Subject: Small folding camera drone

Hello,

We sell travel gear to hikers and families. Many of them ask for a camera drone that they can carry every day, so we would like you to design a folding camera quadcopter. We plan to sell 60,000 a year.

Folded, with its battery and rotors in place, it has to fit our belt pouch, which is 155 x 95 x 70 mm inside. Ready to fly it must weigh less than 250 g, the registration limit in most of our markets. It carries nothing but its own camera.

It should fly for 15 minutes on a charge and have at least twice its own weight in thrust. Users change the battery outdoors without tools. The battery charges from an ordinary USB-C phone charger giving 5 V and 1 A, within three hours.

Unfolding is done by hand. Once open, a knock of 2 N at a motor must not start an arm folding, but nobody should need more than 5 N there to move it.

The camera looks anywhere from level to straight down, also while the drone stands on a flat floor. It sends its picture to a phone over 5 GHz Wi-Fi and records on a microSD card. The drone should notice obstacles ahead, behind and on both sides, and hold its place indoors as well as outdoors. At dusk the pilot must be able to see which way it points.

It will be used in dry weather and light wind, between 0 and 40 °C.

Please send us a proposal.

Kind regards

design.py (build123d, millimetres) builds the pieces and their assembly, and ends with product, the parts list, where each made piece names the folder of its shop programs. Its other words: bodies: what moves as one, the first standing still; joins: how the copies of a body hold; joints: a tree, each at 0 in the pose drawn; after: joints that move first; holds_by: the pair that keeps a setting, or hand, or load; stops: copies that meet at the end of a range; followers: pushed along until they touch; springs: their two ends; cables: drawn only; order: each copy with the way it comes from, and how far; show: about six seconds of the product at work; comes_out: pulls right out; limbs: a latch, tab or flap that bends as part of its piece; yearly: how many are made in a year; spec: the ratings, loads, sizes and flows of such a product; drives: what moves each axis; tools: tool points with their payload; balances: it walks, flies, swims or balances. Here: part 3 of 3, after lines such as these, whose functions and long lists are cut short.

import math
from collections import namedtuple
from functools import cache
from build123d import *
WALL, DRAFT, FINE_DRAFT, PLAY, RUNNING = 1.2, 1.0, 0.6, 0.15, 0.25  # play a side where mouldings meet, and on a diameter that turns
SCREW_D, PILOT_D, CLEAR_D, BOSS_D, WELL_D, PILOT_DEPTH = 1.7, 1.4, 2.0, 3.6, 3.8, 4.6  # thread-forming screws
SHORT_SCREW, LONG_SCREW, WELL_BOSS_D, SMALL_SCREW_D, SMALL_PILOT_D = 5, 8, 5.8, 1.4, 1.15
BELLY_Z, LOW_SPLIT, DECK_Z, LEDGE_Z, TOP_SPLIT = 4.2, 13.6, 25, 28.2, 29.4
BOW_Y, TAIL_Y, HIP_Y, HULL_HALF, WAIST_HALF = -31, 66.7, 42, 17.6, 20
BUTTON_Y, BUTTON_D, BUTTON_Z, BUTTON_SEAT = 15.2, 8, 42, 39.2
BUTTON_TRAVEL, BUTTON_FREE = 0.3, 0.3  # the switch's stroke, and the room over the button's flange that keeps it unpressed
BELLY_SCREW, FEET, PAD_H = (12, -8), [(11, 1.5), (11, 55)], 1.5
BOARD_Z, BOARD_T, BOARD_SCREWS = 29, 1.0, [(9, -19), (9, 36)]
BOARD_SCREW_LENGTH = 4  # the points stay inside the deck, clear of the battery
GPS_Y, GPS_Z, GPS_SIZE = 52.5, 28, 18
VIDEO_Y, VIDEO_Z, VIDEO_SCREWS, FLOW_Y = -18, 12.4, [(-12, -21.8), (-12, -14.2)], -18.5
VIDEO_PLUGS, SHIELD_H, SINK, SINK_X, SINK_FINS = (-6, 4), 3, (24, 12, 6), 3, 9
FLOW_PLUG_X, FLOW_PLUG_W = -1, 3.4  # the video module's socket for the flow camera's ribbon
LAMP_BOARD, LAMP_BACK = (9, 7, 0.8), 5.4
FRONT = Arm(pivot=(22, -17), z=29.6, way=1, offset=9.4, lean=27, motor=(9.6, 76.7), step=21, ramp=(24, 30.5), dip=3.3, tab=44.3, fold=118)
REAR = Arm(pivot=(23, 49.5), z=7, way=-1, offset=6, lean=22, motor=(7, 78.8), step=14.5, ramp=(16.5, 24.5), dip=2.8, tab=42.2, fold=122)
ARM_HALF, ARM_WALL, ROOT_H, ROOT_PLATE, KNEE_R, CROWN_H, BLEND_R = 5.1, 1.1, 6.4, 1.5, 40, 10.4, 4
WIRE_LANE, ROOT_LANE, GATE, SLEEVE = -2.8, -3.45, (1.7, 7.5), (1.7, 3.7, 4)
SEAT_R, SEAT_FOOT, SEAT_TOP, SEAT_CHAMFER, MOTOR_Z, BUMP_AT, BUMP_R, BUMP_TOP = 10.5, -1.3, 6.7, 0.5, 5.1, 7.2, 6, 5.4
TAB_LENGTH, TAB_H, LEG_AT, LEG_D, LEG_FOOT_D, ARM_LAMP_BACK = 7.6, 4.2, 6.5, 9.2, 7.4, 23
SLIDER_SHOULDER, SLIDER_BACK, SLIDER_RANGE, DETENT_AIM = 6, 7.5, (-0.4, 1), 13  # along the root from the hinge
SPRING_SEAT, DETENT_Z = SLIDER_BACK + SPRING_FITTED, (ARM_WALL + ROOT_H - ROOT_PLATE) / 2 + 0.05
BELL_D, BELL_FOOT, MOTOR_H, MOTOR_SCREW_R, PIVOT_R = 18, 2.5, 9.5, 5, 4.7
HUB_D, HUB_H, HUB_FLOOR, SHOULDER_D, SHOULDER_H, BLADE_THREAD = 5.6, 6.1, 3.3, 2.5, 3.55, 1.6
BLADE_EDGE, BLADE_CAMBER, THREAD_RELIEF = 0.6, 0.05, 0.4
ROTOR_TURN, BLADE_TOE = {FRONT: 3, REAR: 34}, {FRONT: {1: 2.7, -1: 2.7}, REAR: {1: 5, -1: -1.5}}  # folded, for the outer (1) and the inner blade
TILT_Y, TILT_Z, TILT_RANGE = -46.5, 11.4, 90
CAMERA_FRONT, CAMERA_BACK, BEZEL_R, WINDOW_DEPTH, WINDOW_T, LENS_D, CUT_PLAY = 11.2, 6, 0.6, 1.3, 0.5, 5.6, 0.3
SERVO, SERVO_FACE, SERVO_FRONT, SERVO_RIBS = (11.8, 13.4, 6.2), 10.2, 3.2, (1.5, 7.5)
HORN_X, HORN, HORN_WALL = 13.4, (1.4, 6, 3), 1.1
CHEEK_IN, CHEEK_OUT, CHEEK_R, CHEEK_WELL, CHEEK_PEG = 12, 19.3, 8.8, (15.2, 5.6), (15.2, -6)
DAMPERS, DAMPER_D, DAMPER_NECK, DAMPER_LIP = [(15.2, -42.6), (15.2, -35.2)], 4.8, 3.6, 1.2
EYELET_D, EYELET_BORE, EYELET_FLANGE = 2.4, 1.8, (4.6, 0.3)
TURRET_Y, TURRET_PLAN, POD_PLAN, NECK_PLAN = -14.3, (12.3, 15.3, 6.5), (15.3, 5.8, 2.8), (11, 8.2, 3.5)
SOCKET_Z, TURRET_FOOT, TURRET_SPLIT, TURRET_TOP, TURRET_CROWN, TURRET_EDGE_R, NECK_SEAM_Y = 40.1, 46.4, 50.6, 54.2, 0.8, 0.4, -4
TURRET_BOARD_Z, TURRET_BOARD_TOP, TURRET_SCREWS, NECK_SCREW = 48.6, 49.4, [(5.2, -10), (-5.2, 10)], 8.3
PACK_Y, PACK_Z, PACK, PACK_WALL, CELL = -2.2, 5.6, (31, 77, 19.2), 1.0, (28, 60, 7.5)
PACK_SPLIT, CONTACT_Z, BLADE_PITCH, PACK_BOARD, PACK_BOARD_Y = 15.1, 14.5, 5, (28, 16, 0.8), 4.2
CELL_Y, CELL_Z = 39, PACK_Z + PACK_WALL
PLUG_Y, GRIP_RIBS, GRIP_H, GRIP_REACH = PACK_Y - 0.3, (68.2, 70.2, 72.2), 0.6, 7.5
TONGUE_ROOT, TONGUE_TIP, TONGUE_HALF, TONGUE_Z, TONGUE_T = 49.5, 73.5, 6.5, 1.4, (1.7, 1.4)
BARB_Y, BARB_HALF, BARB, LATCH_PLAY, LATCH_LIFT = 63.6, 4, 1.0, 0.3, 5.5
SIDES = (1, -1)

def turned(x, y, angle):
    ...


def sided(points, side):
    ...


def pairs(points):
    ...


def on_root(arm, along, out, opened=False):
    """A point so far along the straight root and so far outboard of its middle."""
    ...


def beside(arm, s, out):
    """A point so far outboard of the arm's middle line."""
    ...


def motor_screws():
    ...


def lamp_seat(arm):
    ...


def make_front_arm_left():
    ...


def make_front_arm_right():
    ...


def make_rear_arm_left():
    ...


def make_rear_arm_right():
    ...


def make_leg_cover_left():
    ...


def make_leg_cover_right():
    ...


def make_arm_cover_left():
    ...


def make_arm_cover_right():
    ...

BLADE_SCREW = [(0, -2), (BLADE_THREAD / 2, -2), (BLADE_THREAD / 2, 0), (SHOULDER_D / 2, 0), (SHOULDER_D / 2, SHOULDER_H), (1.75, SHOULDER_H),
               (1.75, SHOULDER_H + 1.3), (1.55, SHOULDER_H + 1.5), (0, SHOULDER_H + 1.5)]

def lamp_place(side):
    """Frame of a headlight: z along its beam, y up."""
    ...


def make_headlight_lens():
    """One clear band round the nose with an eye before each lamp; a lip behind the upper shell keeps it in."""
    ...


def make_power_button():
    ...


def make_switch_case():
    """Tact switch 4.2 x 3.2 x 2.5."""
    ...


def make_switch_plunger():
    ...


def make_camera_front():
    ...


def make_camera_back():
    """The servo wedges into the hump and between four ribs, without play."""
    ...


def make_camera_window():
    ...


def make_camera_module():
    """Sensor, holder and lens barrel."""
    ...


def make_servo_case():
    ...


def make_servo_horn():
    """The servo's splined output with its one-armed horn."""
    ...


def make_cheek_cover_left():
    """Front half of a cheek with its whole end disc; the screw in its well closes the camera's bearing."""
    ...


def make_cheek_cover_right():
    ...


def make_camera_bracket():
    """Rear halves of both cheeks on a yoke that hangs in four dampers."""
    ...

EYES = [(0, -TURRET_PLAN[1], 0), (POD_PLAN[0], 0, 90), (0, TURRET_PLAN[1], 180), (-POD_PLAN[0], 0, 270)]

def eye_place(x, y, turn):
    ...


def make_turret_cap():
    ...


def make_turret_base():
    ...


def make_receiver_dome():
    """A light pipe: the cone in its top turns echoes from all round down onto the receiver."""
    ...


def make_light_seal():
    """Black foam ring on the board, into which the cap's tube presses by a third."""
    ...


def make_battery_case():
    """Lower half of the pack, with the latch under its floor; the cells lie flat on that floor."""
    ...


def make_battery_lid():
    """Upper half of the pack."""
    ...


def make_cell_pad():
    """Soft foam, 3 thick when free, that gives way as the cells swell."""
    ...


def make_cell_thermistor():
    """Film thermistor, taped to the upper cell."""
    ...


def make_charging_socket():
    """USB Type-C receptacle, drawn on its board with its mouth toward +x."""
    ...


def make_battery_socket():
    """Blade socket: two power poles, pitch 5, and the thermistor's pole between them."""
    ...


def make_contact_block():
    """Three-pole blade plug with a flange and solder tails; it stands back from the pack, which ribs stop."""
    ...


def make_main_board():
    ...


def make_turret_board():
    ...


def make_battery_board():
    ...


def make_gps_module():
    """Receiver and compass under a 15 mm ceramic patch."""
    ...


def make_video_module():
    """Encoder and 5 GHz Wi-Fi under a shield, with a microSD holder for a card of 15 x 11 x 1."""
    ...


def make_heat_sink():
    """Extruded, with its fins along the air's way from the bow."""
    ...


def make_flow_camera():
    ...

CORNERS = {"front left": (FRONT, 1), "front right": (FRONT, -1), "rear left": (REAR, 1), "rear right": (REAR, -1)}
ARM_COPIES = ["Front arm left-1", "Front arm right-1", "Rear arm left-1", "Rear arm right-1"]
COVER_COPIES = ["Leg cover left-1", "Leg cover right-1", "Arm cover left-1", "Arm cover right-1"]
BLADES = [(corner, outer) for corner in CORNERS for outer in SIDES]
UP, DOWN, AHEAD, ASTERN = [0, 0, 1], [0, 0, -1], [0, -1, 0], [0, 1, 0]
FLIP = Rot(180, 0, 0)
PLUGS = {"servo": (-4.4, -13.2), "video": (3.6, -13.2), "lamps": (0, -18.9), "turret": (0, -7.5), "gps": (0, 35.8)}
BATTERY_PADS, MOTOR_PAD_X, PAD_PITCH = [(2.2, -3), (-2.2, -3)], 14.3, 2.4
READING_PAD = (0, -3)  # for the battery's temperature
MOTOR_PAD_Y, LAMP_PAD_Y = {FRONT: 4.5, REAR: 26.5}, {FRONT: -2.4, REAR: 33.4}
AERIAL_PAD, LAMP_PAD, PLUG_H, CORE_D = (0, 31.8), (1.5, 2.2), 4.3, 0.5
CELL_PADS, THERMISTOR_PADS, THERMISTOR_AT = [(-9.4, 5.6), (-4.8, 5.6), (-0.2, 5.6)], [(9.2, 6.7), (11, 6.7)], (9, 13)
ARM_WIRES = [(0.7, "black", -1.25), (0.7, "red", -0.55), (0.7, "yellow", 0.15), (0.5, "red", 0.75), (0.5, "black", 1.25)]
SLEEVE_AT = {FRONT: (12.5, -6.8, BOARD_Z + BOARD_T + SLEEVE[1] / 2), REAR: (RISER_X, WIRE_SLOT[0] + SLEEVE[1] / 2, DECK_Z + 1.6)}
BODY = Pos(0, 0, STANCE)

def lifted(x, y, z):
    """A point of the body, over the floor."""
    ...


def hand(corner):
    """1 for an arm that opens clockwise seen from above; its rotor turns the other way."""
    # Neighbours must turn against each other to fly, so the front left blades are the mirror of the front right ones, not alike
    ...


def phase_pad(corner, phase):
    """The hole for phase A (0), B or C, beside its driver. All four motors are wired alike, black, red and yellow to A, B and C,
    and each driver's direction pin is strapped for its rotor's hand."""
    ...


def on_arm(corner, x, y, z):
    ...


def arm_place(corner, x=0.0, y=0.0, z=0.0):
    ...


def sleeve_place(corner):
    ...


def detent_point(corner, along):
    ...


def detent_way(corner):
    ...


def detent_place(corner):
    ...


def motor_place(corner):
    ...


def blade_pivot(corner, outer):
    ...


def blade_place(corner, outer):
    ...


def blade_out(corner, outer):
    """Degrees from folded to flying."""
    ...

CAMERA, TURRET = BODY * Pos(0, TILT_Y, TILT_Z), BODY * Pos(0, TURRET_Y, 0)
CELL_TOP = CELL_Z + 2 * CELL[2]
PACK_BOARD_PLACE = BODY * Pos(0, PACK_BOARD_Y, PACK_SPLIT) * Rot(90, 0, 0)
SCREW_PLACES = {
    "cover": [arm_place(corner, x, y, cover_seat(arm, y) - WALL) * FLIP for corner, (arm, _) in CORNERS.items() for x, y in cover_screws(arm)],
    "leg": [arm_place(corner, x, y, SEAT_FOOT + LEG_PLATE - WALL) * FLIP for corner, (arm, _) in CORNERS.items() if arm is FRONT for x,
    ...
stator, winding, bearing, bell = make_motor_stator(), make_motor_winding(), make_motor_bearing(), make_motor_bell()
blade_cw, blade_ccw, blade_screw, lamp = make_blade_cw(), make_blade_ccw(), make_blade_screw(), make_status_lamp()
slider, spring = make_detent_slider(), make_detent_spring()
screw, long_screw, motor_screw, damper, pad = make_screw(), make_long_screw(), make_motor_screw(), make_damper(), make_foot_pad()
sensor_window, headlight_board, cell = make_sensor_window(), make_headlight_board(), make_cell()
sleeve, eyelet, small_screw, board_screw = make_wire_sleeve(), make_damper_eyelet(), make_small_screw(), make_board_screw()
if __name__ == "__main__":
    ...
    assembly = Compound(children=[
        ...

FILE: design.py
        BODY * make_headlight_lens(),  # Headlight lens-1
        BODY * Pos(0, BUTTON_Y) * make_power_button(),  # Power button-1
        arm_place("front left") * make_front_arm_left(),  # Front arm left-1
        arm_place("front right") * make_front_arm_right(),  # Front arm right-1
        arm_place("rear left") * make_rear_arm_left(),  # Rear arm left-1
        arm_place("rear right") * make_rear_arm_right(),  # Rear arm right-1
        arm_place("front left") * make_leg_cover_left(),  # Leg cover left-1
        arm_place("front right") * make_leg_cover_right(),  # Leg cover right-1
        arm_place("rear left") * make_arm_cover_left(),  # Arm cover left-1
        arm_place("rear right") * make_arm_cover_right(),  # Arm cover right-1
        *[detent_place(corner) * slider for corner in CORNERS],  # Detent slider
        *[detent_place(corner) * Pos(0, SLIDER_BACK) * Rot(-90, 0, 0) * spring for corner in CORNERS],  # Detent spring
        *[sleeve_place(corner) * sleeve for corner in CORNERS],  # Wire sleeve
        *[arm_place(corner, arm.offset, arm.motor[1] - ARM_LAMP_BACK, lamp_seat(arm) + 1) * FLIP * lamp for corner, (arm, _) in CORNERS.items()],  # Status lamp
        *[motor_place(corner) * stator for corner in CORNERS],  # Motor stator
        *[motor_place(corner) * winding for corner in CORNERS],  # Motor winding
        *[motor_place(corner) * Pos(0, 0, z) * bearing for corner in CORNERS for z in (0.7, 5.1)],  # Motor bearing
        *[motor_place(corner) * Rot(0, 0, hand(corner) * ROTOR_TURN[arm]) * bell for corner, (arm, _) in CORNERS.items()],  # Motor bell
        *[motor_place(corner) * Pos(x, y, -ARM_WALL) * FLIP * motor_screw for corner in CORNERS for x, y in motor_screws()],  # Motor screw
        *[blade_place(*blade) * blade_cw for blade in BLADES if hand(blade[0]) < 0],  # Propeller blade CW
        *[blade_place(*blade) * blade_ccw for blade in BLADES if hand(blade[0]) > 0],  # Propeller blade CCW
        *[Pos(*blade_pivot(*blade)) * blade_screw for blade in BLADES],  # Shoulder screw
        CAMERA * make_camera_bracket(),  # Camera bracket-1
        CAMERA * make_cheek_cover_left(),  # Cheek cover left-1
        CAMERA * make_cheek_cover_right(),  # Cheek cover right-1
        CAMERA * make_camera_front(),  # Camera front-1
        CAMERA * make_camera_back(),  # Camera back-1
        CAMERA * Pos(0, WINDOW_DEPTH - CAMERA_FRONT) * Rot(90, 0, 0) * make_camera_window(),  # Camera window-1
        CAMERA * make_camera_module(),  # Camera module-1
        CAMERA * make_servo_case(),  # Servo case-1
        CAMERA * make_servo_horn(),  # Servo horn-1
        CAMERA * Pos(HORN_X + HORN[0] + HORN_WALL) * Rot(0, 90, 0) * small_screw,  # Horn screw-1
        *[BODY * Pos(x, y, DECK_Z) * damper for x, y in pairs(DAMPERS)],  # Camera damper
        *[BODY * Pos(x, y, DECK_Z) * eyelet for x, y in pairs(DAMPERS)],  # Damper eyelet
        *[BODY * Pos(x, y, DECK_Z + WALL + DAMPER_LIP + EYELET_FLANGE[1]) * long_screw for x, y in pairs(DAMPERS)],  # Damper screw
        TURRET * make_turret_base(),  # Turret base-1
        TURRET * make_turret_cap(),  # Turret cap-1
        TURRET * make_receiver_dome(),  # Receiver dome-1
        TURRET * Pos(0, 0, TURRET_BOARD_Z) * make_turret_board(),  # Turret board-1
        TURRET * Pos(0, 0, TURRET_BOARD_TOP) * make_light_seal(),  # Light seal-1
        *[TURRET * eye_place(*eye) * sensor_window for eye in EYES],  # Sensor window
        *[TURRET * Pos(x, y, TURRET_BOARD_Z - 1) * FLIP * small_screw for x, y in TURRET_SCREWS],  # Turret screw
        BODY * Pos(0, 0, BOARD_Z) * make_main_board(),  # Main board-1
        *[BODY * Pos(x, y, BOARD_Z + BOARD_T) * board_screw for x, y in pairs(BOARD_SCREWS)],  # Board screw
        BODY * Pos(0, BUTTON_Y, BOARD_Z + BOARD_T) * make_switch_case(),  # Power switch-1
        BODY * Pos(0, BUTTON_Y, BOARD_Z + BOARD_T) * make_switch_plunger(),  # Switch plunger-1
        *[BODY * lamp_place(side) * Pos(0, 0, -LAMP_BACK) * headlight_board for side in SIDES],  # Headlight board
        BODY * Pos(0, GPS_Y, GPS_Z) * make_gps_module(),  # GPS module-1
        BODY * Pos(0, VIDEO_Y, VIDEO_Z) * make_video_module(),  # Video module-1
        BODY * Pos(SINK_X, VIDEO_Y, VIDEO_Z + SHIELD_H) * make_heat_sink(),  # Heat sink-1
        BODY * Pos(0, FLOW_Y, BELLY_Z + WALL) * make_flow_camera(),  # Flow camera-1
        BODY * Pos(0, 0, CONTACT_Z) * make_contact_block(),  # Contact block-1
        BODY * make_battery_case(),  # Battery case-1
        BODY * make_battery_lid(),  # Battery lid-1
        *[BODY * Pos(0, CELL_Y, CELL_Z + k * CELL[2]) * cell for k in range(2)],  # Battery cell
        PACK_BOARD_PLACE * make_battery_board(),  # Battery board-1
        PACK_BOARD_PLACE * Pos(0, 0, PACK_BOARD[2]) * make_charging_socket(),  # Charging socket-1
        BODY * Pos(0, CELL_Y, CELL_TOP) * make_cell_pad(),  # Cell pad-1
        BODY * Pos(*THERMISTOR_AT, CELL_TOP) * make_cell_thermistor(),  # Cell thermistor-1
        BODY * Pos(0, 0, CONTACT_Z) * make_battery_socket(),  # Battery socket-1
        *[Pos(x, y, PAD_H) * pad for x, y in pairs(FEET)],  # Foot pad
        *[place * screw for places in SCREW_PLACES.values() for place in places],  # Screw
    ])


def copies(name, count, first=1):
    return [f"{name}-{k}" for k in range(first, first + count)]


def screws(use):
    uses = list(SCREW_PLACES)
    return copies("Screw", len(SCREW_PLACES[use]), 1 + sum(len(SCREW_PLACES[u]) for u in uses[:uses.index(use)]))


def blade_copy(corner, outer):
    alike = [blade for blade in BLADES if hand(blade[0]) == hand(corner)]
    return f"Propeller blade {'CW' if hand(corner) < 0 else 'CCW'}-{alike.index((corner, outer)) + 1}"


def blade_name(corner, outer):
    return f"{corner} {'outer' if outer > 0 else 'inner'} blade"


def motor_copies(k):
    return [f"Motor stator-{k + 1}", f"Motor winding-{k + 1}", *copies("Motor bearing", 2, 2 * k + 1), f"Motor bell-{k + 1}"]


def arm_screws(k):
    return screws("cover")[2 * k:2 * k + 2] + screws("leg")[2 * k:2 * k + 2]


def step(put, way=None, travel=20):
    put = [put] if isinstance(put, str) else put
    return {"put": put, "from": way, "travel": travel} if way else {"put": put}


def arm_steps(k, corner):
    return {"group": f"{corner} arm", "steps": [
        step(ARM_COPIES[k]), step(motor_copies(k), UP), step(copies("Motor screw", 3, 3 * k + 1), DOWN),
        {"group": f"{corner} detent", "steps": [step(f"Detent slider-{k + 1}"), step(f"Detent spring-{k + 1}", detent_way(corner))]},
        step(f"@{corner} detent", DOWN),
        {"group": f"{corner} cover", "steps": [step(COVER_COPIES[k]), step(f"Status lamp-{k + 1}", UP)]},
        step(f"@{corner} cover", DOWN), step(arm_screws(k), DOWN),
        step(blade_copy(corner, 1), UP), step(blade_copy(corner, -1), UP), step(copies("Shoulder screw", 2, 2 * k + 1), UP)]}


def slack_loop(arm, up):
    """From a hinge through the sleeve. Opening an arm draws 13 mm out of this loop, which springs back; up is the wire's place in the stack."""
    x, y, z = SLEEVE_AT[arm]
    if arm is FRONT:
        loop = [(16.2, -12.6, 32.6), (14.8, -17, 33), (14.1, -20.6, 33.6), (11.7, -22.8, 33.9), (9.3, -20.4, 34), (10.2, -15, 33)]
        return [(*spot, level + up) for *spot, level in (*loop, *((x, y + along, z) for along in (-4, -2, 2)))]
    # Behind the partition, as (y, z, heading)
    loop = [(44.3, 11.8, 70), (45.3, 14.3, 55), (48.5, 16.1, 5), (53, 16.1, 0), (55.8, 18.9, 90), (53, 21.7, 180), (y + 3.1, 21.7, 180),
            (y, z - 1.8, 90), (y, z + 2, 90)]
    return [(x, at + turned(0, up, heading)[0], level + turned(0, up, heading)[1]) for at, level, heading in loop]


def arm_wires(corner):
    """Three phase wires and two lamp wires: along the inboard wall, past the eye, round a slack loop and through the sleeve to their pads."""
    (arm, side), body, wires = CORNERS[corner], f"{corner} arm", []
    (x, y), lane, top = arm.motor, arm.offset + WIRE_LANE, BOARD_Z + BOARD_T
    for k, (d, colour, up) in enumerate(ARM_WIRES):
        z = DETENT_Z - 0.05 + up
        if k < 3:
            lead = x + hand(corner) * 0.8 * (k - 1)
            start = [(lead, y - 5.5, MOTOR_Z + 2.4), (lead, y - 6.1, 3.9), (x - 1.2 + 0.3 * k, y - 9, z - 0.2), (lane, y - 14, z),
                     (lane, y - ARM_LAMP_BACK, z)]
            pad = phase_pad(corner, k)
        else:
            start = [(arm.offset + 1.27 * (2 * k - 7), y - ARM_LAMP_BACK, lamp_seat(arm) + 4.4), (lane + 1, y - ARM_LAMP_BACK - 8, z + 0.6)]
            pad = (side * MOTOR_PAD_X, LAMP_PAD_Y[arm] + (k - 3.5) * 2)
        root = [*(beside(arm, s, ROOT_LANE) for s in range(round(arm.step) + 5, 8, -3)), on_root(arm, 6.3, -3.9), on_root(arm, 4.4, -5.3)]
        way = [*start, (lane, arm.ramp[1] + 4, z), *((*spot, z) for spot in root)]
        loop = slack_loop(arm, up)
        if arm is FRONT:
            loop += [(12.2 - 0.7 * (2 - k), 0, 33 + 0.5 * k)] * (k < 3) + [(MOTOR_PAD_X - 0.5, pad[1] - 0.3, top + 2.6 + 0.4 * (k == 4))]
        else:
            loop += [(16.4, loop[-1][1], 31.8), (10.6 + 0.7 * k, 39.5, 33.6), (10.6 + 0.7 * k, pad[1] + 3, 33.8), (MOTOR_PAD_X - 0.4, pad[1], top + 2.4)]
        wires.append(cable(d, colour, *((body, on_arm(corner, *p)) for p in way), *(("frame", p) for p in sided(loop, side)), ("frame", [*pad, top])))
    return wires


def cable(d, colour, *points):
    """A lead through points (body, place), each with the direction that it runs in there."""
    spots = [Vector(lifted(*place)) for _, place in points]
    legs = [(b - a).normalized() for a, b in zip(spots, spots[1:])]
    ways = [legs[0], *((a + b).normalized() for a, b in zip(legs, legs[1:])), legs[-1]]
    return {"d": d, "finish": f"{colour} plastic",
            "through": [[body, [round(v, 2) for v in spot], [round(v, 2) for v in way]] for (body, _), spot, way in zip(points, spots, ways)]}


def on(body, *places):
    return [(body, place) for place in places]


def loom(colours, *points):
    """Cores of 32 AWG side by side, through points (body, place, the step from core to core)."""
    colours = colours.split()
    return [cable(CORE_D, colour, *((body, Vector(place) + Vector(pitch) * (k - (len(colours) - 1) / 2)) for body, place, pitch in points)) for k,
            colour in enumerate(colours)]


def flat(body, *places, pitch=(CORE_D, 0, 0)):
    return [(body, place, pitch) for place in places]


def plug_end(name, dx=0.0):
    """Down into a JST SH socket of the main board, pitch 1."""
    x, y = PLUGS[name]
    return flat("frame", *((x + dx, y, BOARD_Z + BOARD_T + z) for z in (PLUG_H + 1.2, PLUG_H - 1.4)), pitch=(1, 0, 0))


def lamp_end(side):
    """At a headlight board's two pads."""
    middle, pad = ((lamp_place(side) * Pos(x, LAMP_PAD[1], -LAMP_BACK)).position for x in (0, LAMP_PAD[0]))
    return flat("frame", middle, pitch=2 * (pad - middle))


def trunnion_run(lane):
    """Out of the camera through its hollow trunnion, round in the cheek, and into the body, as one of two layers."""
    tiers, (x, _) = (0, 0, CORE_D), CHEEK_WELL
    return [*flat("camera", *((-at, TILT_Y + lane, TILT_Z) for at in (7, 12.4)), pitch=tiers),
            *flat("frame", (lane - x, TILT_Y + 3.2, TILT_Z + 0.6), (lane - x, TILT_Y + 9, TILT_Z + 1), (lane - 12, BOW_Y - 2.6, LOW_SPLIT + 0.6),
                  (lane - 8.9, BOW_Y - 0.6, LOW_SPLIT + 1.7), (lane - 8.5, BOW_Y + 1.8, LOW_SPLIT + 1.9), pitch=tiers)]


GREY, BLACK = "#5d6366 plastic", "#1c1c1d plastic"
MOTOR = "brushless outrunner motor 1503, 2750 rpm/V, 7.4 V 4 A, sensorless, anticlockwise in the lead order black, red, yellow"
TILT_SERVO, SWITCH = "micro servo 2 g, 5 V, 0.02 N m, plastic spur gears and potentiometer", "tact switch 4.2 x 3.2 x 2.5, 4 N"
OPEN = {f"{corner} fold": arm.fold for corner, (arm, _) in CORNERS.items()}
BLADES_OUT = {blade_name(*blade): blade_out(*blade) for blade in BLADES}
BLADE_SWING = 132  # past the flying position, to where the two blades of a rotor meet
# These blades take the motor's 4 A, which is 0.014 N m, at 13000 rpm, and then lift 2.8 times the weight; it hovers at 7800 rpm
MOTOR_RATED, MOTOR_PEAK, MOTOR_RPM = 0.008, 0.014, 13000
POSTS = {FRONT: "Middle frame-1", REAR: "Lower shell-1"}


def moulded(name, finish=GREY, material="ABS"):
    return {name: {"folder": name.lower().replace(" ", "_"), "material": material, "finish": finish}}


def fold_after(corner):
    """A rear arm swings where the folded front leg hangs."""
    return {"after": {f"{corner.replace('rear', 'front')} fold": FRONT.fold}} if corner.startswith("rear") else {}


product = {
    "name": "Folding camera quadcopter drone",
    "yearly": 60000,
    "pieces": {
        **moulded("Middle frame"), **moulded("Upper shell"), **moulded("Lower shell"), **moulded("Power button"),
        **moulded("Front arm left"), **moulded("Front arm right"), **moulded("Rear arm left"), **moulded("Rear arm right"),
        **moulded("Leg cover left", "#4b5053 plastic"), **moulded("Leg cover right", "#4b5053 plastic"),
        **moulded("Arm cover left", "#4b5053 plastic"), **moulded("Arm cover right", "#4b5053 plastic"),
        **moulded("Propeller blade CW", "#302e2d plastic", "PA6"), **moulded("Propeller blade CCW", "#302e2d plastic", "PA6"),
        # The sensor windows and the dome are of a black grade that passes infrared
        **moulded("Headlight lens", "clear", "PC"), **moulded("Sensor window", BLACK, "PC"), **moulded("Receiver dome", BLACK, "PC"),
        **moulded("Camera bracket", BLACK), **moulded("Cheek cover left", BLACK), **moulded("Cheek cover right", BLACK),
        **moulded("Camera front", BLACK), **moulded("Camera back", BLACK),
        **moulded("Turret base", "#2a2929 plastic"), **moulded("Turret cap", "#2a2929 plastic"), **moulded("Battery case"), **moulded("Battery lid"),
        # The sliders go in with a dab of silicone grease
        **moulded("Detent slider", "white plastic", "acetal (POM)"),
        "Detent spring": {"folder": "detent_spring", "material": "spring steel", "finish": "blackened steel"},
        "Camera window": {"folder": "camera_window", "material": "PC", "finish": "#34383b plastic"},
        # The shoulder screws are black zinc-plated, and they and the motor screws carry a thread-locking patch
        "Shoulder screw": {"folder": "shoulder_screw", "material": "bolt steel 23MnB4", "finish": "blackened steel",
                           "threads": [{"male": True, "d": BLADE_THREAD, "pitch": 0.35, "from": [0, 0, -0.35], "to": [0, 0, BLADE_SCREW[0][1]]}]},
        "Main board": {"folder": "main_board", "material": "FR4", "finish": "blue plastic"},
        "Turret board": {"folder": "turret_board", "material": "FR4", "finish": "green plastic"},
        "Headlight board": {"folder": "headlight_board", "material": "FR4", "finish": "white plastic"},
        "Battery board": {"folder": "battery_board", "material": "FR4", "finish": "green plastic"},

        # A bought unit is of many materials; the one named is its outside's
        "Motor stator": {"bought": MOTOR, "material": "steel", "finish": "blackened steel", "grams": 3.0,
                         "threads": [{"male": False, "d": 1.6, "pitch": 0.35, "from": [x, y, 0], "to": [x, y, 2.2]} for x, y in motor_screws()]},
        "Motor winding": {"bought": MOTOR, "material": "copper", "finish": "copper", "grams": 1.3},
        "Motor bearing": {"bought": MOTOR, "material": "steel", "finish": "steel", "grams": 0.1},
        "Motor bell": {"bought": MOTOR, "material": "steel", "finish": "steel", "grams": 3.5,
                       "threads": [{"male": False, "d": BLADE_THREAD, "pitch": 0.35, "from": [way * PIVOT_R, 0, MOTOR_H - THREAD_RELIEF],
                                    "to": [way * PIVOT_R, 0, MOTOR_H - 2]} for way in SIDES]},
        "Servo case": {"bought": TILT_SERVO, "material": "ABS", "finish": "blue plastic", "grams": 1.9},
        "Servo horn": {"bought": TILT_SERVO, "material": "acetal (POM)", "finish": "white plastic", "grams": 0.1},
        "Camera module": {"bought": "camera module 1080p with lens and lead", "material": "PC", "finish": "#14202c plastic", "grams": 1.2},
        "Flow camera": {"bought": "optical flow camera module with lens and lead", "material": "PC", "finish": "black plastic", "grams": 0.8},
        "Video module": {"bought": "5 GHz Wi-Fi video module with microSD holder and aerial, 5 V 1.5 W", "material": "FR4",
                         "finish": "green plastic", "grams": 3.5},
        "Heat sink": {"bought": "heat sink 24 x 12 x 6 with thermal tape", "material": "aluminium", "finish": "black anodised aluminium", "grams": 2},
        "GPS module": {"bought": "GPS and compass module 18 x 18 with ceramic patch, 3.3 V 0.15 W", "material": "FR4",
                       "finish": "#c9b58f plastic", "grams": 5},
        "Power switch": {"bought": SWITCH, "material": "PA6", "finish": "steel", "grams": 0.06},
        "Switch plunger": {"bought": SWITCH, "material": "PA6", "finish": "black plastic", "grams": 0.01},
        "Battery cell": {"bought": "lithium polymer pouch cell 752860, 3.7 V 1.2 Ah 15C, 4.44 Wh", "material": "aluminium",
                         "finish": "aluminium", "grams": 24},
        "Cell pad": {"bought": "self-adhesive PU foam pad 20 x 30 x 3", "material": "foam", "finish": "black rubber", "grams": 0.1},
        "Cell thermistor": {"bought": "NTC film thermistor 100k, B 4100, with leads", "material": "PET", "finish": "#b5742a plastic", "grams": 0.05},
        "Charging socket": {"bought": "USB Type-C receptacle, 6 pins, 5 V 3 A", "material": "steel", "finish": "steel", "grams": 0.6},
        "Light seal": {"bought": "self-adhesive black PU foam washer 6.5 x 9.7 x 1", "material": "foam", "finish": "black rubber", "grams": 0.01},
        "Battery socket": {"bought": "blade battery socket, 2 poles of 20 A, pitch 5, and a signal pole between them", "material": "PA6", "finish": "black plastic", "grams": 0.6},
        "Contact block": {"bought": "blade battery plug, 2 poles of 20 A, pitch 5, and a signal pole between them", "material": "PA6", "finish": "brass", "grams": 0.8},
        "Camera damper": {"bought": "silicone grommet 2.4 x 3.6 x 4.8", "material": "silicone", "finish": "black rubber", "grams": 0.06},
        "Damper eyelet": {"bought": "brass eyelet 2.4 x 3.9", "material": "brass", "finish": "brass", "grams": 0.1},
        "Wire sleeve": {"bought": "PVC heat-shrink sleeving 3.2, cut to 4", "material": "PVC", "finish": "black plastic", "grams": 0.02},
        "Status lamp": {"bought": "LED 3"},
        "Foot pad": {"bought": f"FOOT 6x{PAD_H}"},
        "Motor screw": {"bought": "ISO7045 M1.6x3"},
        "Damper screw": {"bought": f"TAPPING {SCREW_D}x{LONG_SCREW}"},
        "Board screw": {"bought": f"TAPPING {SCREW_D}x{BOARD_SCREW_LENGTH}"},
        "Turret screw": {"bought": f"TAPPING {SMALL_SCREW_D}x{SHORT_SCREW}"},
        "Horn screw": {"bought": f"TAPPING {SMALL_SCREW_D}x{SHORT_SCREW}"},
        "Screw": {"bought": f"TAPPING {SCREW_D}x{SHORT_SCREW}"},
    },
    "bodies": {
        "frame": ["Middle frame-1"],
        **{f"{corner} arm": [ARM_COPIES[k], COVER_COPIES[k], f"Status lamp-{k + 1}", *motor_copies(k)[:-1], *copies("Motor screw", 3, 3 * k + 1),
                             f"Detent spring-{k + 1}", *arm_screws(k)] for k, corner in enumerate(CORNERS)},
        **{f"{corner} detent": [f"Detent slider-{k + 1}"] for k, corner in enumerate(CORNERS)},
        **{f"{corner} rotor": [f"Motor bell-{k + 1}", *copies("Shoulder screw", 2, 2 * k + 1)] for k, corner in enumerate(CORNERS)},
        **{blade_name(*blade): [blade_copy(*blade)] for blade in BLADES},
        "camera": ["Camera front-1", "Camera back-1", "Camera window-1", "Camera module-1", "Servo case-1", *screws("camera")],
        "button": ["Power button-1"],
        "plunger": ["Switch plunger-1"],
        "battery": ["Battery case-1", "Battery lid-1", *copies("Battery cell", 2), "Battery board-1", "Battery socket-1", "Charging socket-1",
                    "Cell pad-1", "Cell thermistor-1"],
    },
    # The glue under cells, thermistor, foam, heat sink, GPS module, camera window and foot pads is adhesive tape
    # The battery lid's weld is ultrasonic, on a bead along the rim that is not drawn
    "joins": [
        ["Camera window-1", "Camera front-1", "glue"], ["Camera module-1", "Camera front-1", "glue"], ["Receiver dome-1", "Turret cap-1", "glue"],
        ["GPS module-1", "Middle frame-1", "glue"], ["Flow camera-1", "Lower shell-1", "glue"], ["Power switch-1", "Main board-1", "solder"],
        ["Battery lid-1", "Battery case-1", "weld"], ["Battery socket-1", "Battery board-1", "solder"], ["Battery cell-1", "Battery case-1", "glue"],
        ["Battery cell-2", "Battery cell-1", "glue"], ["Cell pad-1", "Battery cell-2", "glue"], ["Cell thermistor-1", "Battery cell-2", "glue"],
        ["Charging socket-1", "Battery board-1", "solder"], ["Servo case-1", "Camera back-1", "glue"], ["Heat sink-1", "Video module-1", "glue"],
        ["Light seal-1", "Turret board-1", "glue"],
        *([sleeve, seat, "glue"] for sleeve, seat in zip(copies("Wire sleeve", 4), 2 * ["Main board-1"] + 2 * ["Middle frame-1"])),
        *([pad, "Lower shell-1", "glue"] for pad in copies("Foot pad", 4)),
        *([lamp, cover, "glue"] for lamp, cover in zip(copies("Status lamp", 4), COVER_COPIES)),
        *([board, "Middle frame-1", "glue"] for board in copies("Headlight board", 2)),
    ],
    "joints": [
        *({"name": f"{corner} fold", "type": "hinge", "on": "frame", "moves": f"{corner} arm", "at": lifted(*on_arm(corner, 0, 0, ROOT_H / 2)),
           "axis": [0, 0, -hand(corner)], "range": [0, arm.fold],
           "holds_by": [f"Detent slider-{k + 1}", POSTS[arm]], **fold_after(corner)} for k, (corner, (arm, _)) in enumerate(CORNERS.items())),
        *({"name": f"{corner} detent", "type": "slide", "on": f"{corner} arm", "moves": f"{corner} detent", "at": detent_point(corner, SLIDER_SHOULDER),
           "axis": detent_way(corner), "range": list(SLIDER_RANGE)} for corner in CORNERS),
        *({"name": f"{corner} rotor", "type": "hinge", "on": f"{corner} arm", "moves": f"{corner} rotor",
           "at": lifted(*on_arm(corner, *arm.motor, MOTOR_Z + 4)), "axis": [0, 0, hand(corner)],
           "after": {**OPEN, **{blade_name(corner, outer): blade_out(corner, outer) for outer in SIDES}}} for corner, (arm, _) in CORNERS.items()),
        *({"name": blade_name(corner, outer), "type": "hinge", "on": f"{corner} rotor", "moves": blade_name(corner, outer),
           "at": blade_pivot(corner, outer), "axis": [0, 0, outer * hand(corner)],
           "range": [0, blade_out(corner, outer) + BLADE_SWING], "holds_by": "load", "after": OPEN} for corner, outer in BLADES),
        {"name": "camera tilt", "type": "hinge", "on": "frame", "moves": "camera", "at": lifted(0, TILT_Y, TILT_Z), "axis": [1, 0, 0],
         "range": [0, TILT_RANGE]},
        {"name": "power button", "type": "slide", "on": "frame", "moves": "button", "at": lifted(0, BUTTON_Y, BUTTON_SEAT), "axis": DOWN,
         "range": [-BUTTON_FREE, BUTTON_TRAVEL], "holds_by": "hand"},
        {"name": "switch plunger", "type": "slide", "on": "frame", "moves": "plunger", "at": lifted(0, BUTTON_Y, BOARD_Z + BOARD_T + 1.5),
         "axis": DOWN, "range": [0, BUTTON_TRAVEL], "holds_by": ["Power switch-1", "Switch plunger-1"]},
        {"name": "battery", "type": "slide", "on": "frame", "moves": "battery", "at": lifted(0, 30, PACK_SPLIT), "axis": ASTERN,
         "range": [0, PACK[1]], "comes_out": True, "after": {"battery latch": LATCH_LIFT - 0.5}, "holds_by": ["Battery case-1", "Lower shell-1"]},
    ],
    "limbs": [
        {"name": "battery latch", "of": "Battery case-1",
         "box": [[-TONGUE_HALF - 0.3, TONGUE_ROOT, 0], [TONGUE_HALF + 0.3, TONGUE_TIP + 0.3, TONGUE_Z + TONGUE_T[0] + 1]],
         "at": [0, TONGUE_ROOT, TONGUE_Z + TONGUE_T[0] / 2], "axis": [1, 0, 0], "range": [0, LATCH_LIFT]},
    ],
    "followers": [
        *({"joint": f"{corner} detent", "between": [f"Detent slider-{k + 1}", POSTS[arm]], "toward": -1}
          for k, (corner, (arm, _)) in enumerate(CORNERS.items())),
        {"joint": "switch plunger", "between": ["Switch plunger-1", "Power button-1"], "toward": -1},
    ],
    "springs": [{"copy": f"Detent spring-{k + 1}", "from": [f"{corner} detent", detent_point(corner, SLIDER_BACK)],
                 "to": [f"{corner} arm", detent_point(corner, SPRING_SEAT)]} for k, corner in enumerate(CORNERS)],
    "stops": [
        *({"joint": f"{corner} fold", "at": at, "between": [ARM_COPIES[k], POSTS[arm]]}
          for k, (corner, (arm, _)) in enumerate(CORNERS.items()) for at in (0, arm.fold)),
        *({"joint": f"{corner} detent", "at": at, "between": [f"Detent slider-{k + 1}", ARM_COPIES[k]]}
          for k, corner in enumerate(CORNERS) for at in SLIDER_RANGE),
        {"joint": "power button", "at": -BUTTON_FREE, "between": ["Power button-1", "Upper shell-1"]},
        {"joint": "power button", "at": BUTTON_TRAVEL, "between": ["Power button-1", "Switch plunger-1"]},
        {"joint": "switch plunger", "at": BUTTON_TRAVEL, "between": ["Switch plunger-1", "Power switch-1"]},
        {"joint": "battery", "at": 0, "between": ["Battery case-1", "Lower shell-1"]},
    ],
    "drives": [
        *({"joint": f"{corner} rotor", "by": [f"Motor stator-{k + 1}", f"Motor bell-{k + 1}"], "rated": MOTOR_RATED, "peak": MOTOR_PEAK,
           "speed": MOTOR_RPM * 6} for k, corner in enumerate(CORNERS)),
        {"joint": "camera tilt", "by": ["Servo horn-1", "Servo case-1"], "rated": 0.01, "peak": 0.02, "speed": 60},
    ],
    "tools": [{"on": "Camera module-1", "at": lifted(0, TILT_Y - CAMERA_FRONT, TILT_Z), "payload_kg": 0}],
    "balances": True,
    # Rails: 7.4 V from the two cells through the battery board's 20 A fuse and switches and the contact block, on two 20 AWG wires:
    #   4 A in hover, 8 A in a climb, 16 A in bursts of up to 3 seconds in any 30, for which both boards are laid out;
    #   5 V 2 A from the main board's step-down converter, switched by the power button; 3.3 V 0.6 A from its regulator.
    # Charging: 5 V 1 A at the pack's USB socket, with the pack out. Its charger balances the cells, and stops when their thermistor is hot or cold.
    # In flight the contact block's middle pole takes the thermistor's reading to the main board, which lands the drone at 55 °C.
    # Each motor: a sensorless 8 A driver on the main board, with its own data line and a fault output, and three 28 AWG wires through its arm.
    # Each status lamp: two wires beside them. The arms' wires are soldered to the board, as in all drones of this size.
    # Tilt servo: 5 V and a pulse output, three-core lead. Camera: lead to the video module. Both pass the hollow right trunnion.
    # Video module: 5 V and serial port, four-core lead; the flow camera plugs into it. GPS and compass: 3.3 V, serial port and I2C, six-core lead.
    # Turret: 3.3 V, four emitter outputs and the receiver's input, seven-core lead. Headlights: 5 V, switched, two wires each.
    # No two sockets have the same number of poles: servo 3, video 4, headlights 5 (the middle one empty), GPS 6, turret 7.
    # Stop: the remote's command, the power button or a driver's fault shuts all four drivers off; pulling the battery cuts everything.
    # The main board also shuts them off by itself once the drone has landed or tipped over.
    "cables": [
        *(wire for corner in CORNERS for wire in arm_wires(corner)),
        *(cable(1.5, colour, *on("frame", (side * BLADE_PITCH / 2, PLUG_Y - 4.4, CONTACT_Z + 2), (side * BLADE_PITCH / 2, PLUG_Y - 4.4, 19),
                                 (x, y - 1, DECK_Z - 1), (x, y, BOARD_Z - 2), (x, y, BOARD_Z - 0.6))) for side, colour,
          (x, y) in zip(SIDES, ("red", "black"), BATTERY_PADS)),
        cable(CORE_D, "white", *on("frame", (0, PLUG_Y - 4.4, CONTACT_Z + 2), (0, PLUG_Y - 4.4, 19), (0, READING_PAD[1] - 1, DECK_Z - 1),
                                   (*READING_PAD, BOARD_Z - 2), (*READING_PAD, BOARD_Z))),
        # The camera's lead has a loop long enough to be plugged in with the frame held over the belly
        *loom("black red white green", *flat("camera", (-1, TILT_Y - 4, TILT_Z), (-3.8, TILT_Y - 1.2, TILT_Z), pitch=(0, 0, CORE_D)),
              *trunnion_run(-0.3),
              *flat("frame", (-10.4, -25, 16.6), (-11.5, -21, 17), (-11.5, -15.5, 17), (-11.5, -12.7, 19.8), (-11.5, -15.5, 22.6), (-11, -21.5, 22.6),
                    (-8.6, -25.4, 20.8), *((VIDEO_PLUGS[0], VIDEO_Y - 8.3, VIDEO_Z + z) for z in (4.6, 2.2)))),
        *loom("brown red orange", *flat("camera", (SERVO_FACE - SERVO[0], TILT_Y + 1, TILT_Z), pitch=(0, 0, CORE_D)), *trunnion_run(0.3),
              *flat("frame", (-6.4, -28.4, 19), (-3.6, -27.4, 23), (-3.6, -26.6, DECK_Z + 1), (-4.4, -25, 33), (-4.4, -17.5, 37.4)), *plug_end("servo")),
        *loom("black red white green", *flat("frame", *((VIDEO_PLUGS[1], VIDEO_Y - 8.3, z) for z in (VIDEO_Z + 2.2, DECK_Z + 1)), (3.9, -25, 33),
                                             (3.9, -17.5, 37.4)), *plug_end("video")),
        # The flow camera's ribbon comes up round the video module's front edge, and is plugged in from above while the belly lies open
        *loom("black red white green", *flat("frame", (FLOW_PLUG_X, FLOW_Y, BELLY_Z + WALL + 4),
                                             *((FLOW_PLUG_X, VIDEO_Y + y, VIDEO_Z + z)
                                               for y, z in ((-3, -1.5), (-9, -1.5), (-11, 0.2), (-11, 5), (-9.2, 6.8), (-7.4, 5), (-8.3, 2.2))))),
        # The turret's lead, 60 long, is plugged in with the upper shell held beside the frame, and then folds over the board
        *loom("red black white white white white yellow", *flat("frame", (0, TURRET_Y, TURRET_BOARD_Z - 2.9), pitch=(1, 0, 0)),
              *flat("frame", *((0, y, z) for y, z in ((TURRET_Y, SOCKET_Z), (-11.5, 38.2), (-4, 38.2), (3, 38.4), (9, 37), (11.6, 34.7), (9, 32.4),
                                                      (1, 32.6), (-3, 35), (-5.6, 37)))), *plug_end("turret")),
        *loom("black red white green yellow blue", *flat("frame", (0, GPS_Y - GPS_SIZE / 2, GPS_Z + 2.2), (0, 41.4, 33), (0, 38.6, 36.8)),
              *plug_end("gps")),
        *(core for side in SIDES for core in loom("red black", *lamp_end(side),
                                                  *flat("frame", (side * 11, -45, 32.5), (side * 2, -32, 35), (side, -22.5, 37)),
                                                  *plug_end("lamps", 1.5 * side))),
        cable(0.8, "grey", *on("frame", (*AERIAL_PAD, BOARD_Z + BOARD_T), (1.2, AERIAL_PAD[1] - 1, 35), (5, 24, 37), (7, 7, 37.5))),
        cable(1.2, "blue", *on("battery",
                               *((x, CELL_Y - CELL[1] / 2 - y, CELL_Z + z) for x, y, z in ((6, 0, 4), (4, 1.4, 6), (-2, 1.4, 9.4), (-4, 0, 11))))),
        *(cable(d, colour, *on("battery", (tab, CELL_Y - CELL[1] / 2, CELL_Z + z), ((tab + 2 * x) / 3, PACK_BOARD_Y + 2.4, PACK_SPLIT + y - 1),
                               (x, PACK_BOARD_Y, PACK_SPLIT + y)))
          for (x, y), (tab, z), d, colour in zip(CELL_PADS, ((-9, 6), (-4, 11), (4, 12)), (1.2, 0.6, 1.2), ("black", "white", "red"))),
        *(cable(0.4, "black", *on("battery", (THERMISTOR_AT[0] + way * 0.8, THERMISTOR_AT[1] - 3, CELL_TOP + 0.3),
                                  (x, PACK_BOARD_Y + 2, CELL_TOP + 0.3), (x, PACK_BOARD_Y, PACK_SPLIT + y)))
          for way, (x, y) in zip((-1, 1), THERMISTOR_PADS)),
    ],
    # It is built from the belly up. The leads of the belly and the rear arms stand up through the deck as the frame goes on;
    # all are soldered or plugged on top of the main board while that lies open.
    "order": [
        step("Lower shell-1"), step(copies("Foot pad", 4), DOWN), step("Flow camera-1", UP), step("Video module-1", UP), step(screws("video"), UP),
        step("Heat sink-1", UP), step("Contact block-1", UP),
        *(arm_steps(k, corner) for k, corner in enumerate(CORNERS)),
        step("@rear left arm", UP), step("@rear right arm", UP),
        {"group": "chassis", "steps": [
            step("Middle frame-1"), step(copies("Camera damper", 4), UP), step(copies("Damper eyelet", 4), UP),
            {"group": "gimbal", "steps": [
                step("Camera bracket-1"),
                {"group": "camera", "steps": [
                    step("Camera back-1"), step(["Servo case-1", "Servo horn-1"], AHEAD),
                    {"group": "camera face", "steps": [step("Camera front-1"), step("Camera module-1", ASTERN), step("Camera window-1", AHEAD)]},
                    step("@camera face", AHEAD), step(screws("camera"), ASTERN)]},
                step("@camera", AHEAD, 30), step("Horn screw-1", [1, 0, 0]), step(["Cheek cover left-1", "Cheek cover right-1"], AHEAD),
                step(screws("cheek"), AHEAD)]},
            step("@gimbal", DOWN, 30), step(copies("Damper screw", 4), UP)]},
        step("@chassis", UP, 35), step(screws("belly"), DOWN), step(copies("Wire sleeve", 2, 3), UP),
        {"group": "board", "steps": [step("Main board-1"), step(["Power switch-1", "Switch plunger-1"], UP)]},
        step("@board", UP), step(copies("Board screw", 4), UP), step("GPS module-1", UP), step(copies("Headlight board", 2), UP), step("Headlight lens-1", UP),
        step("@front left arm", UP, 50), step("@front right arm", UP, 50), step(copies("Wire sleeve", 2), UP),
        {"group": "top", "steps": [
            step("Upper shell-1"),
            {"group": "turret", "steps": [step("Turret base-1"), step("Turret board-1", UP), step("Light seal-1", UP),
                                          step(copies("Sensor window", 4), UP),
                                          {"group": "turret lid", "steps": [step("Turret cap-1"), step("Receiver dome-1", DOWN)]},
                                          step("@turret lid", UP), step(copies("Turret screw", 2), DOWN)]},
            step("@turret", UP), step(screws("neck"), DOWN), step("Power button-1", DOWN)]},
        step("@top", UP, 30), step(screws("shell"), DOWN, 40),
        {"group": "pack", "steps": [
            step("Battery case-1"),
            {"group": "protection", "steps": [step("Battery board-1"), step(["Battery socket-1", "Charging socket-1"], AHEAD)]},
            step("@protection", UP), step("Battery cell-1", UP), step("Battery cell-2", UP), step(["Cell pad-1", "Cell thermistor-1"], UP),
            step("Battery lid-1", UP)]},
        step("@pack", ASTERN, 80),
    ],
    "show": [
        {"move": {name: fold for name, fold in OPEN.items() if name.startswith("front")}, "seconds": 1},
        {"move": {name: fold for name, fold in OPEN.items() if name.startswith("rear")}, "seconds": 1},
        {"move": BLADES_OUT, "seconds": 0.6},
        {"light": True, "seconds": 0.2},
        {"move": {**{f"{corner} rotor": 1080 for corner in CORNERS}, "camera tilt": TILT_RANGE}, "seconds": 1.8, "steady": True},
        {"move": {**{f"{corner} rotor": 2160 for corner in CORNERS}, "camera tilt": 0}, "seconds": 1.8, "steady": True},
    ],
    "spec": {"grams": 180, "volts": 7.4, "watts": 32, "run_hours": 0.25},
}
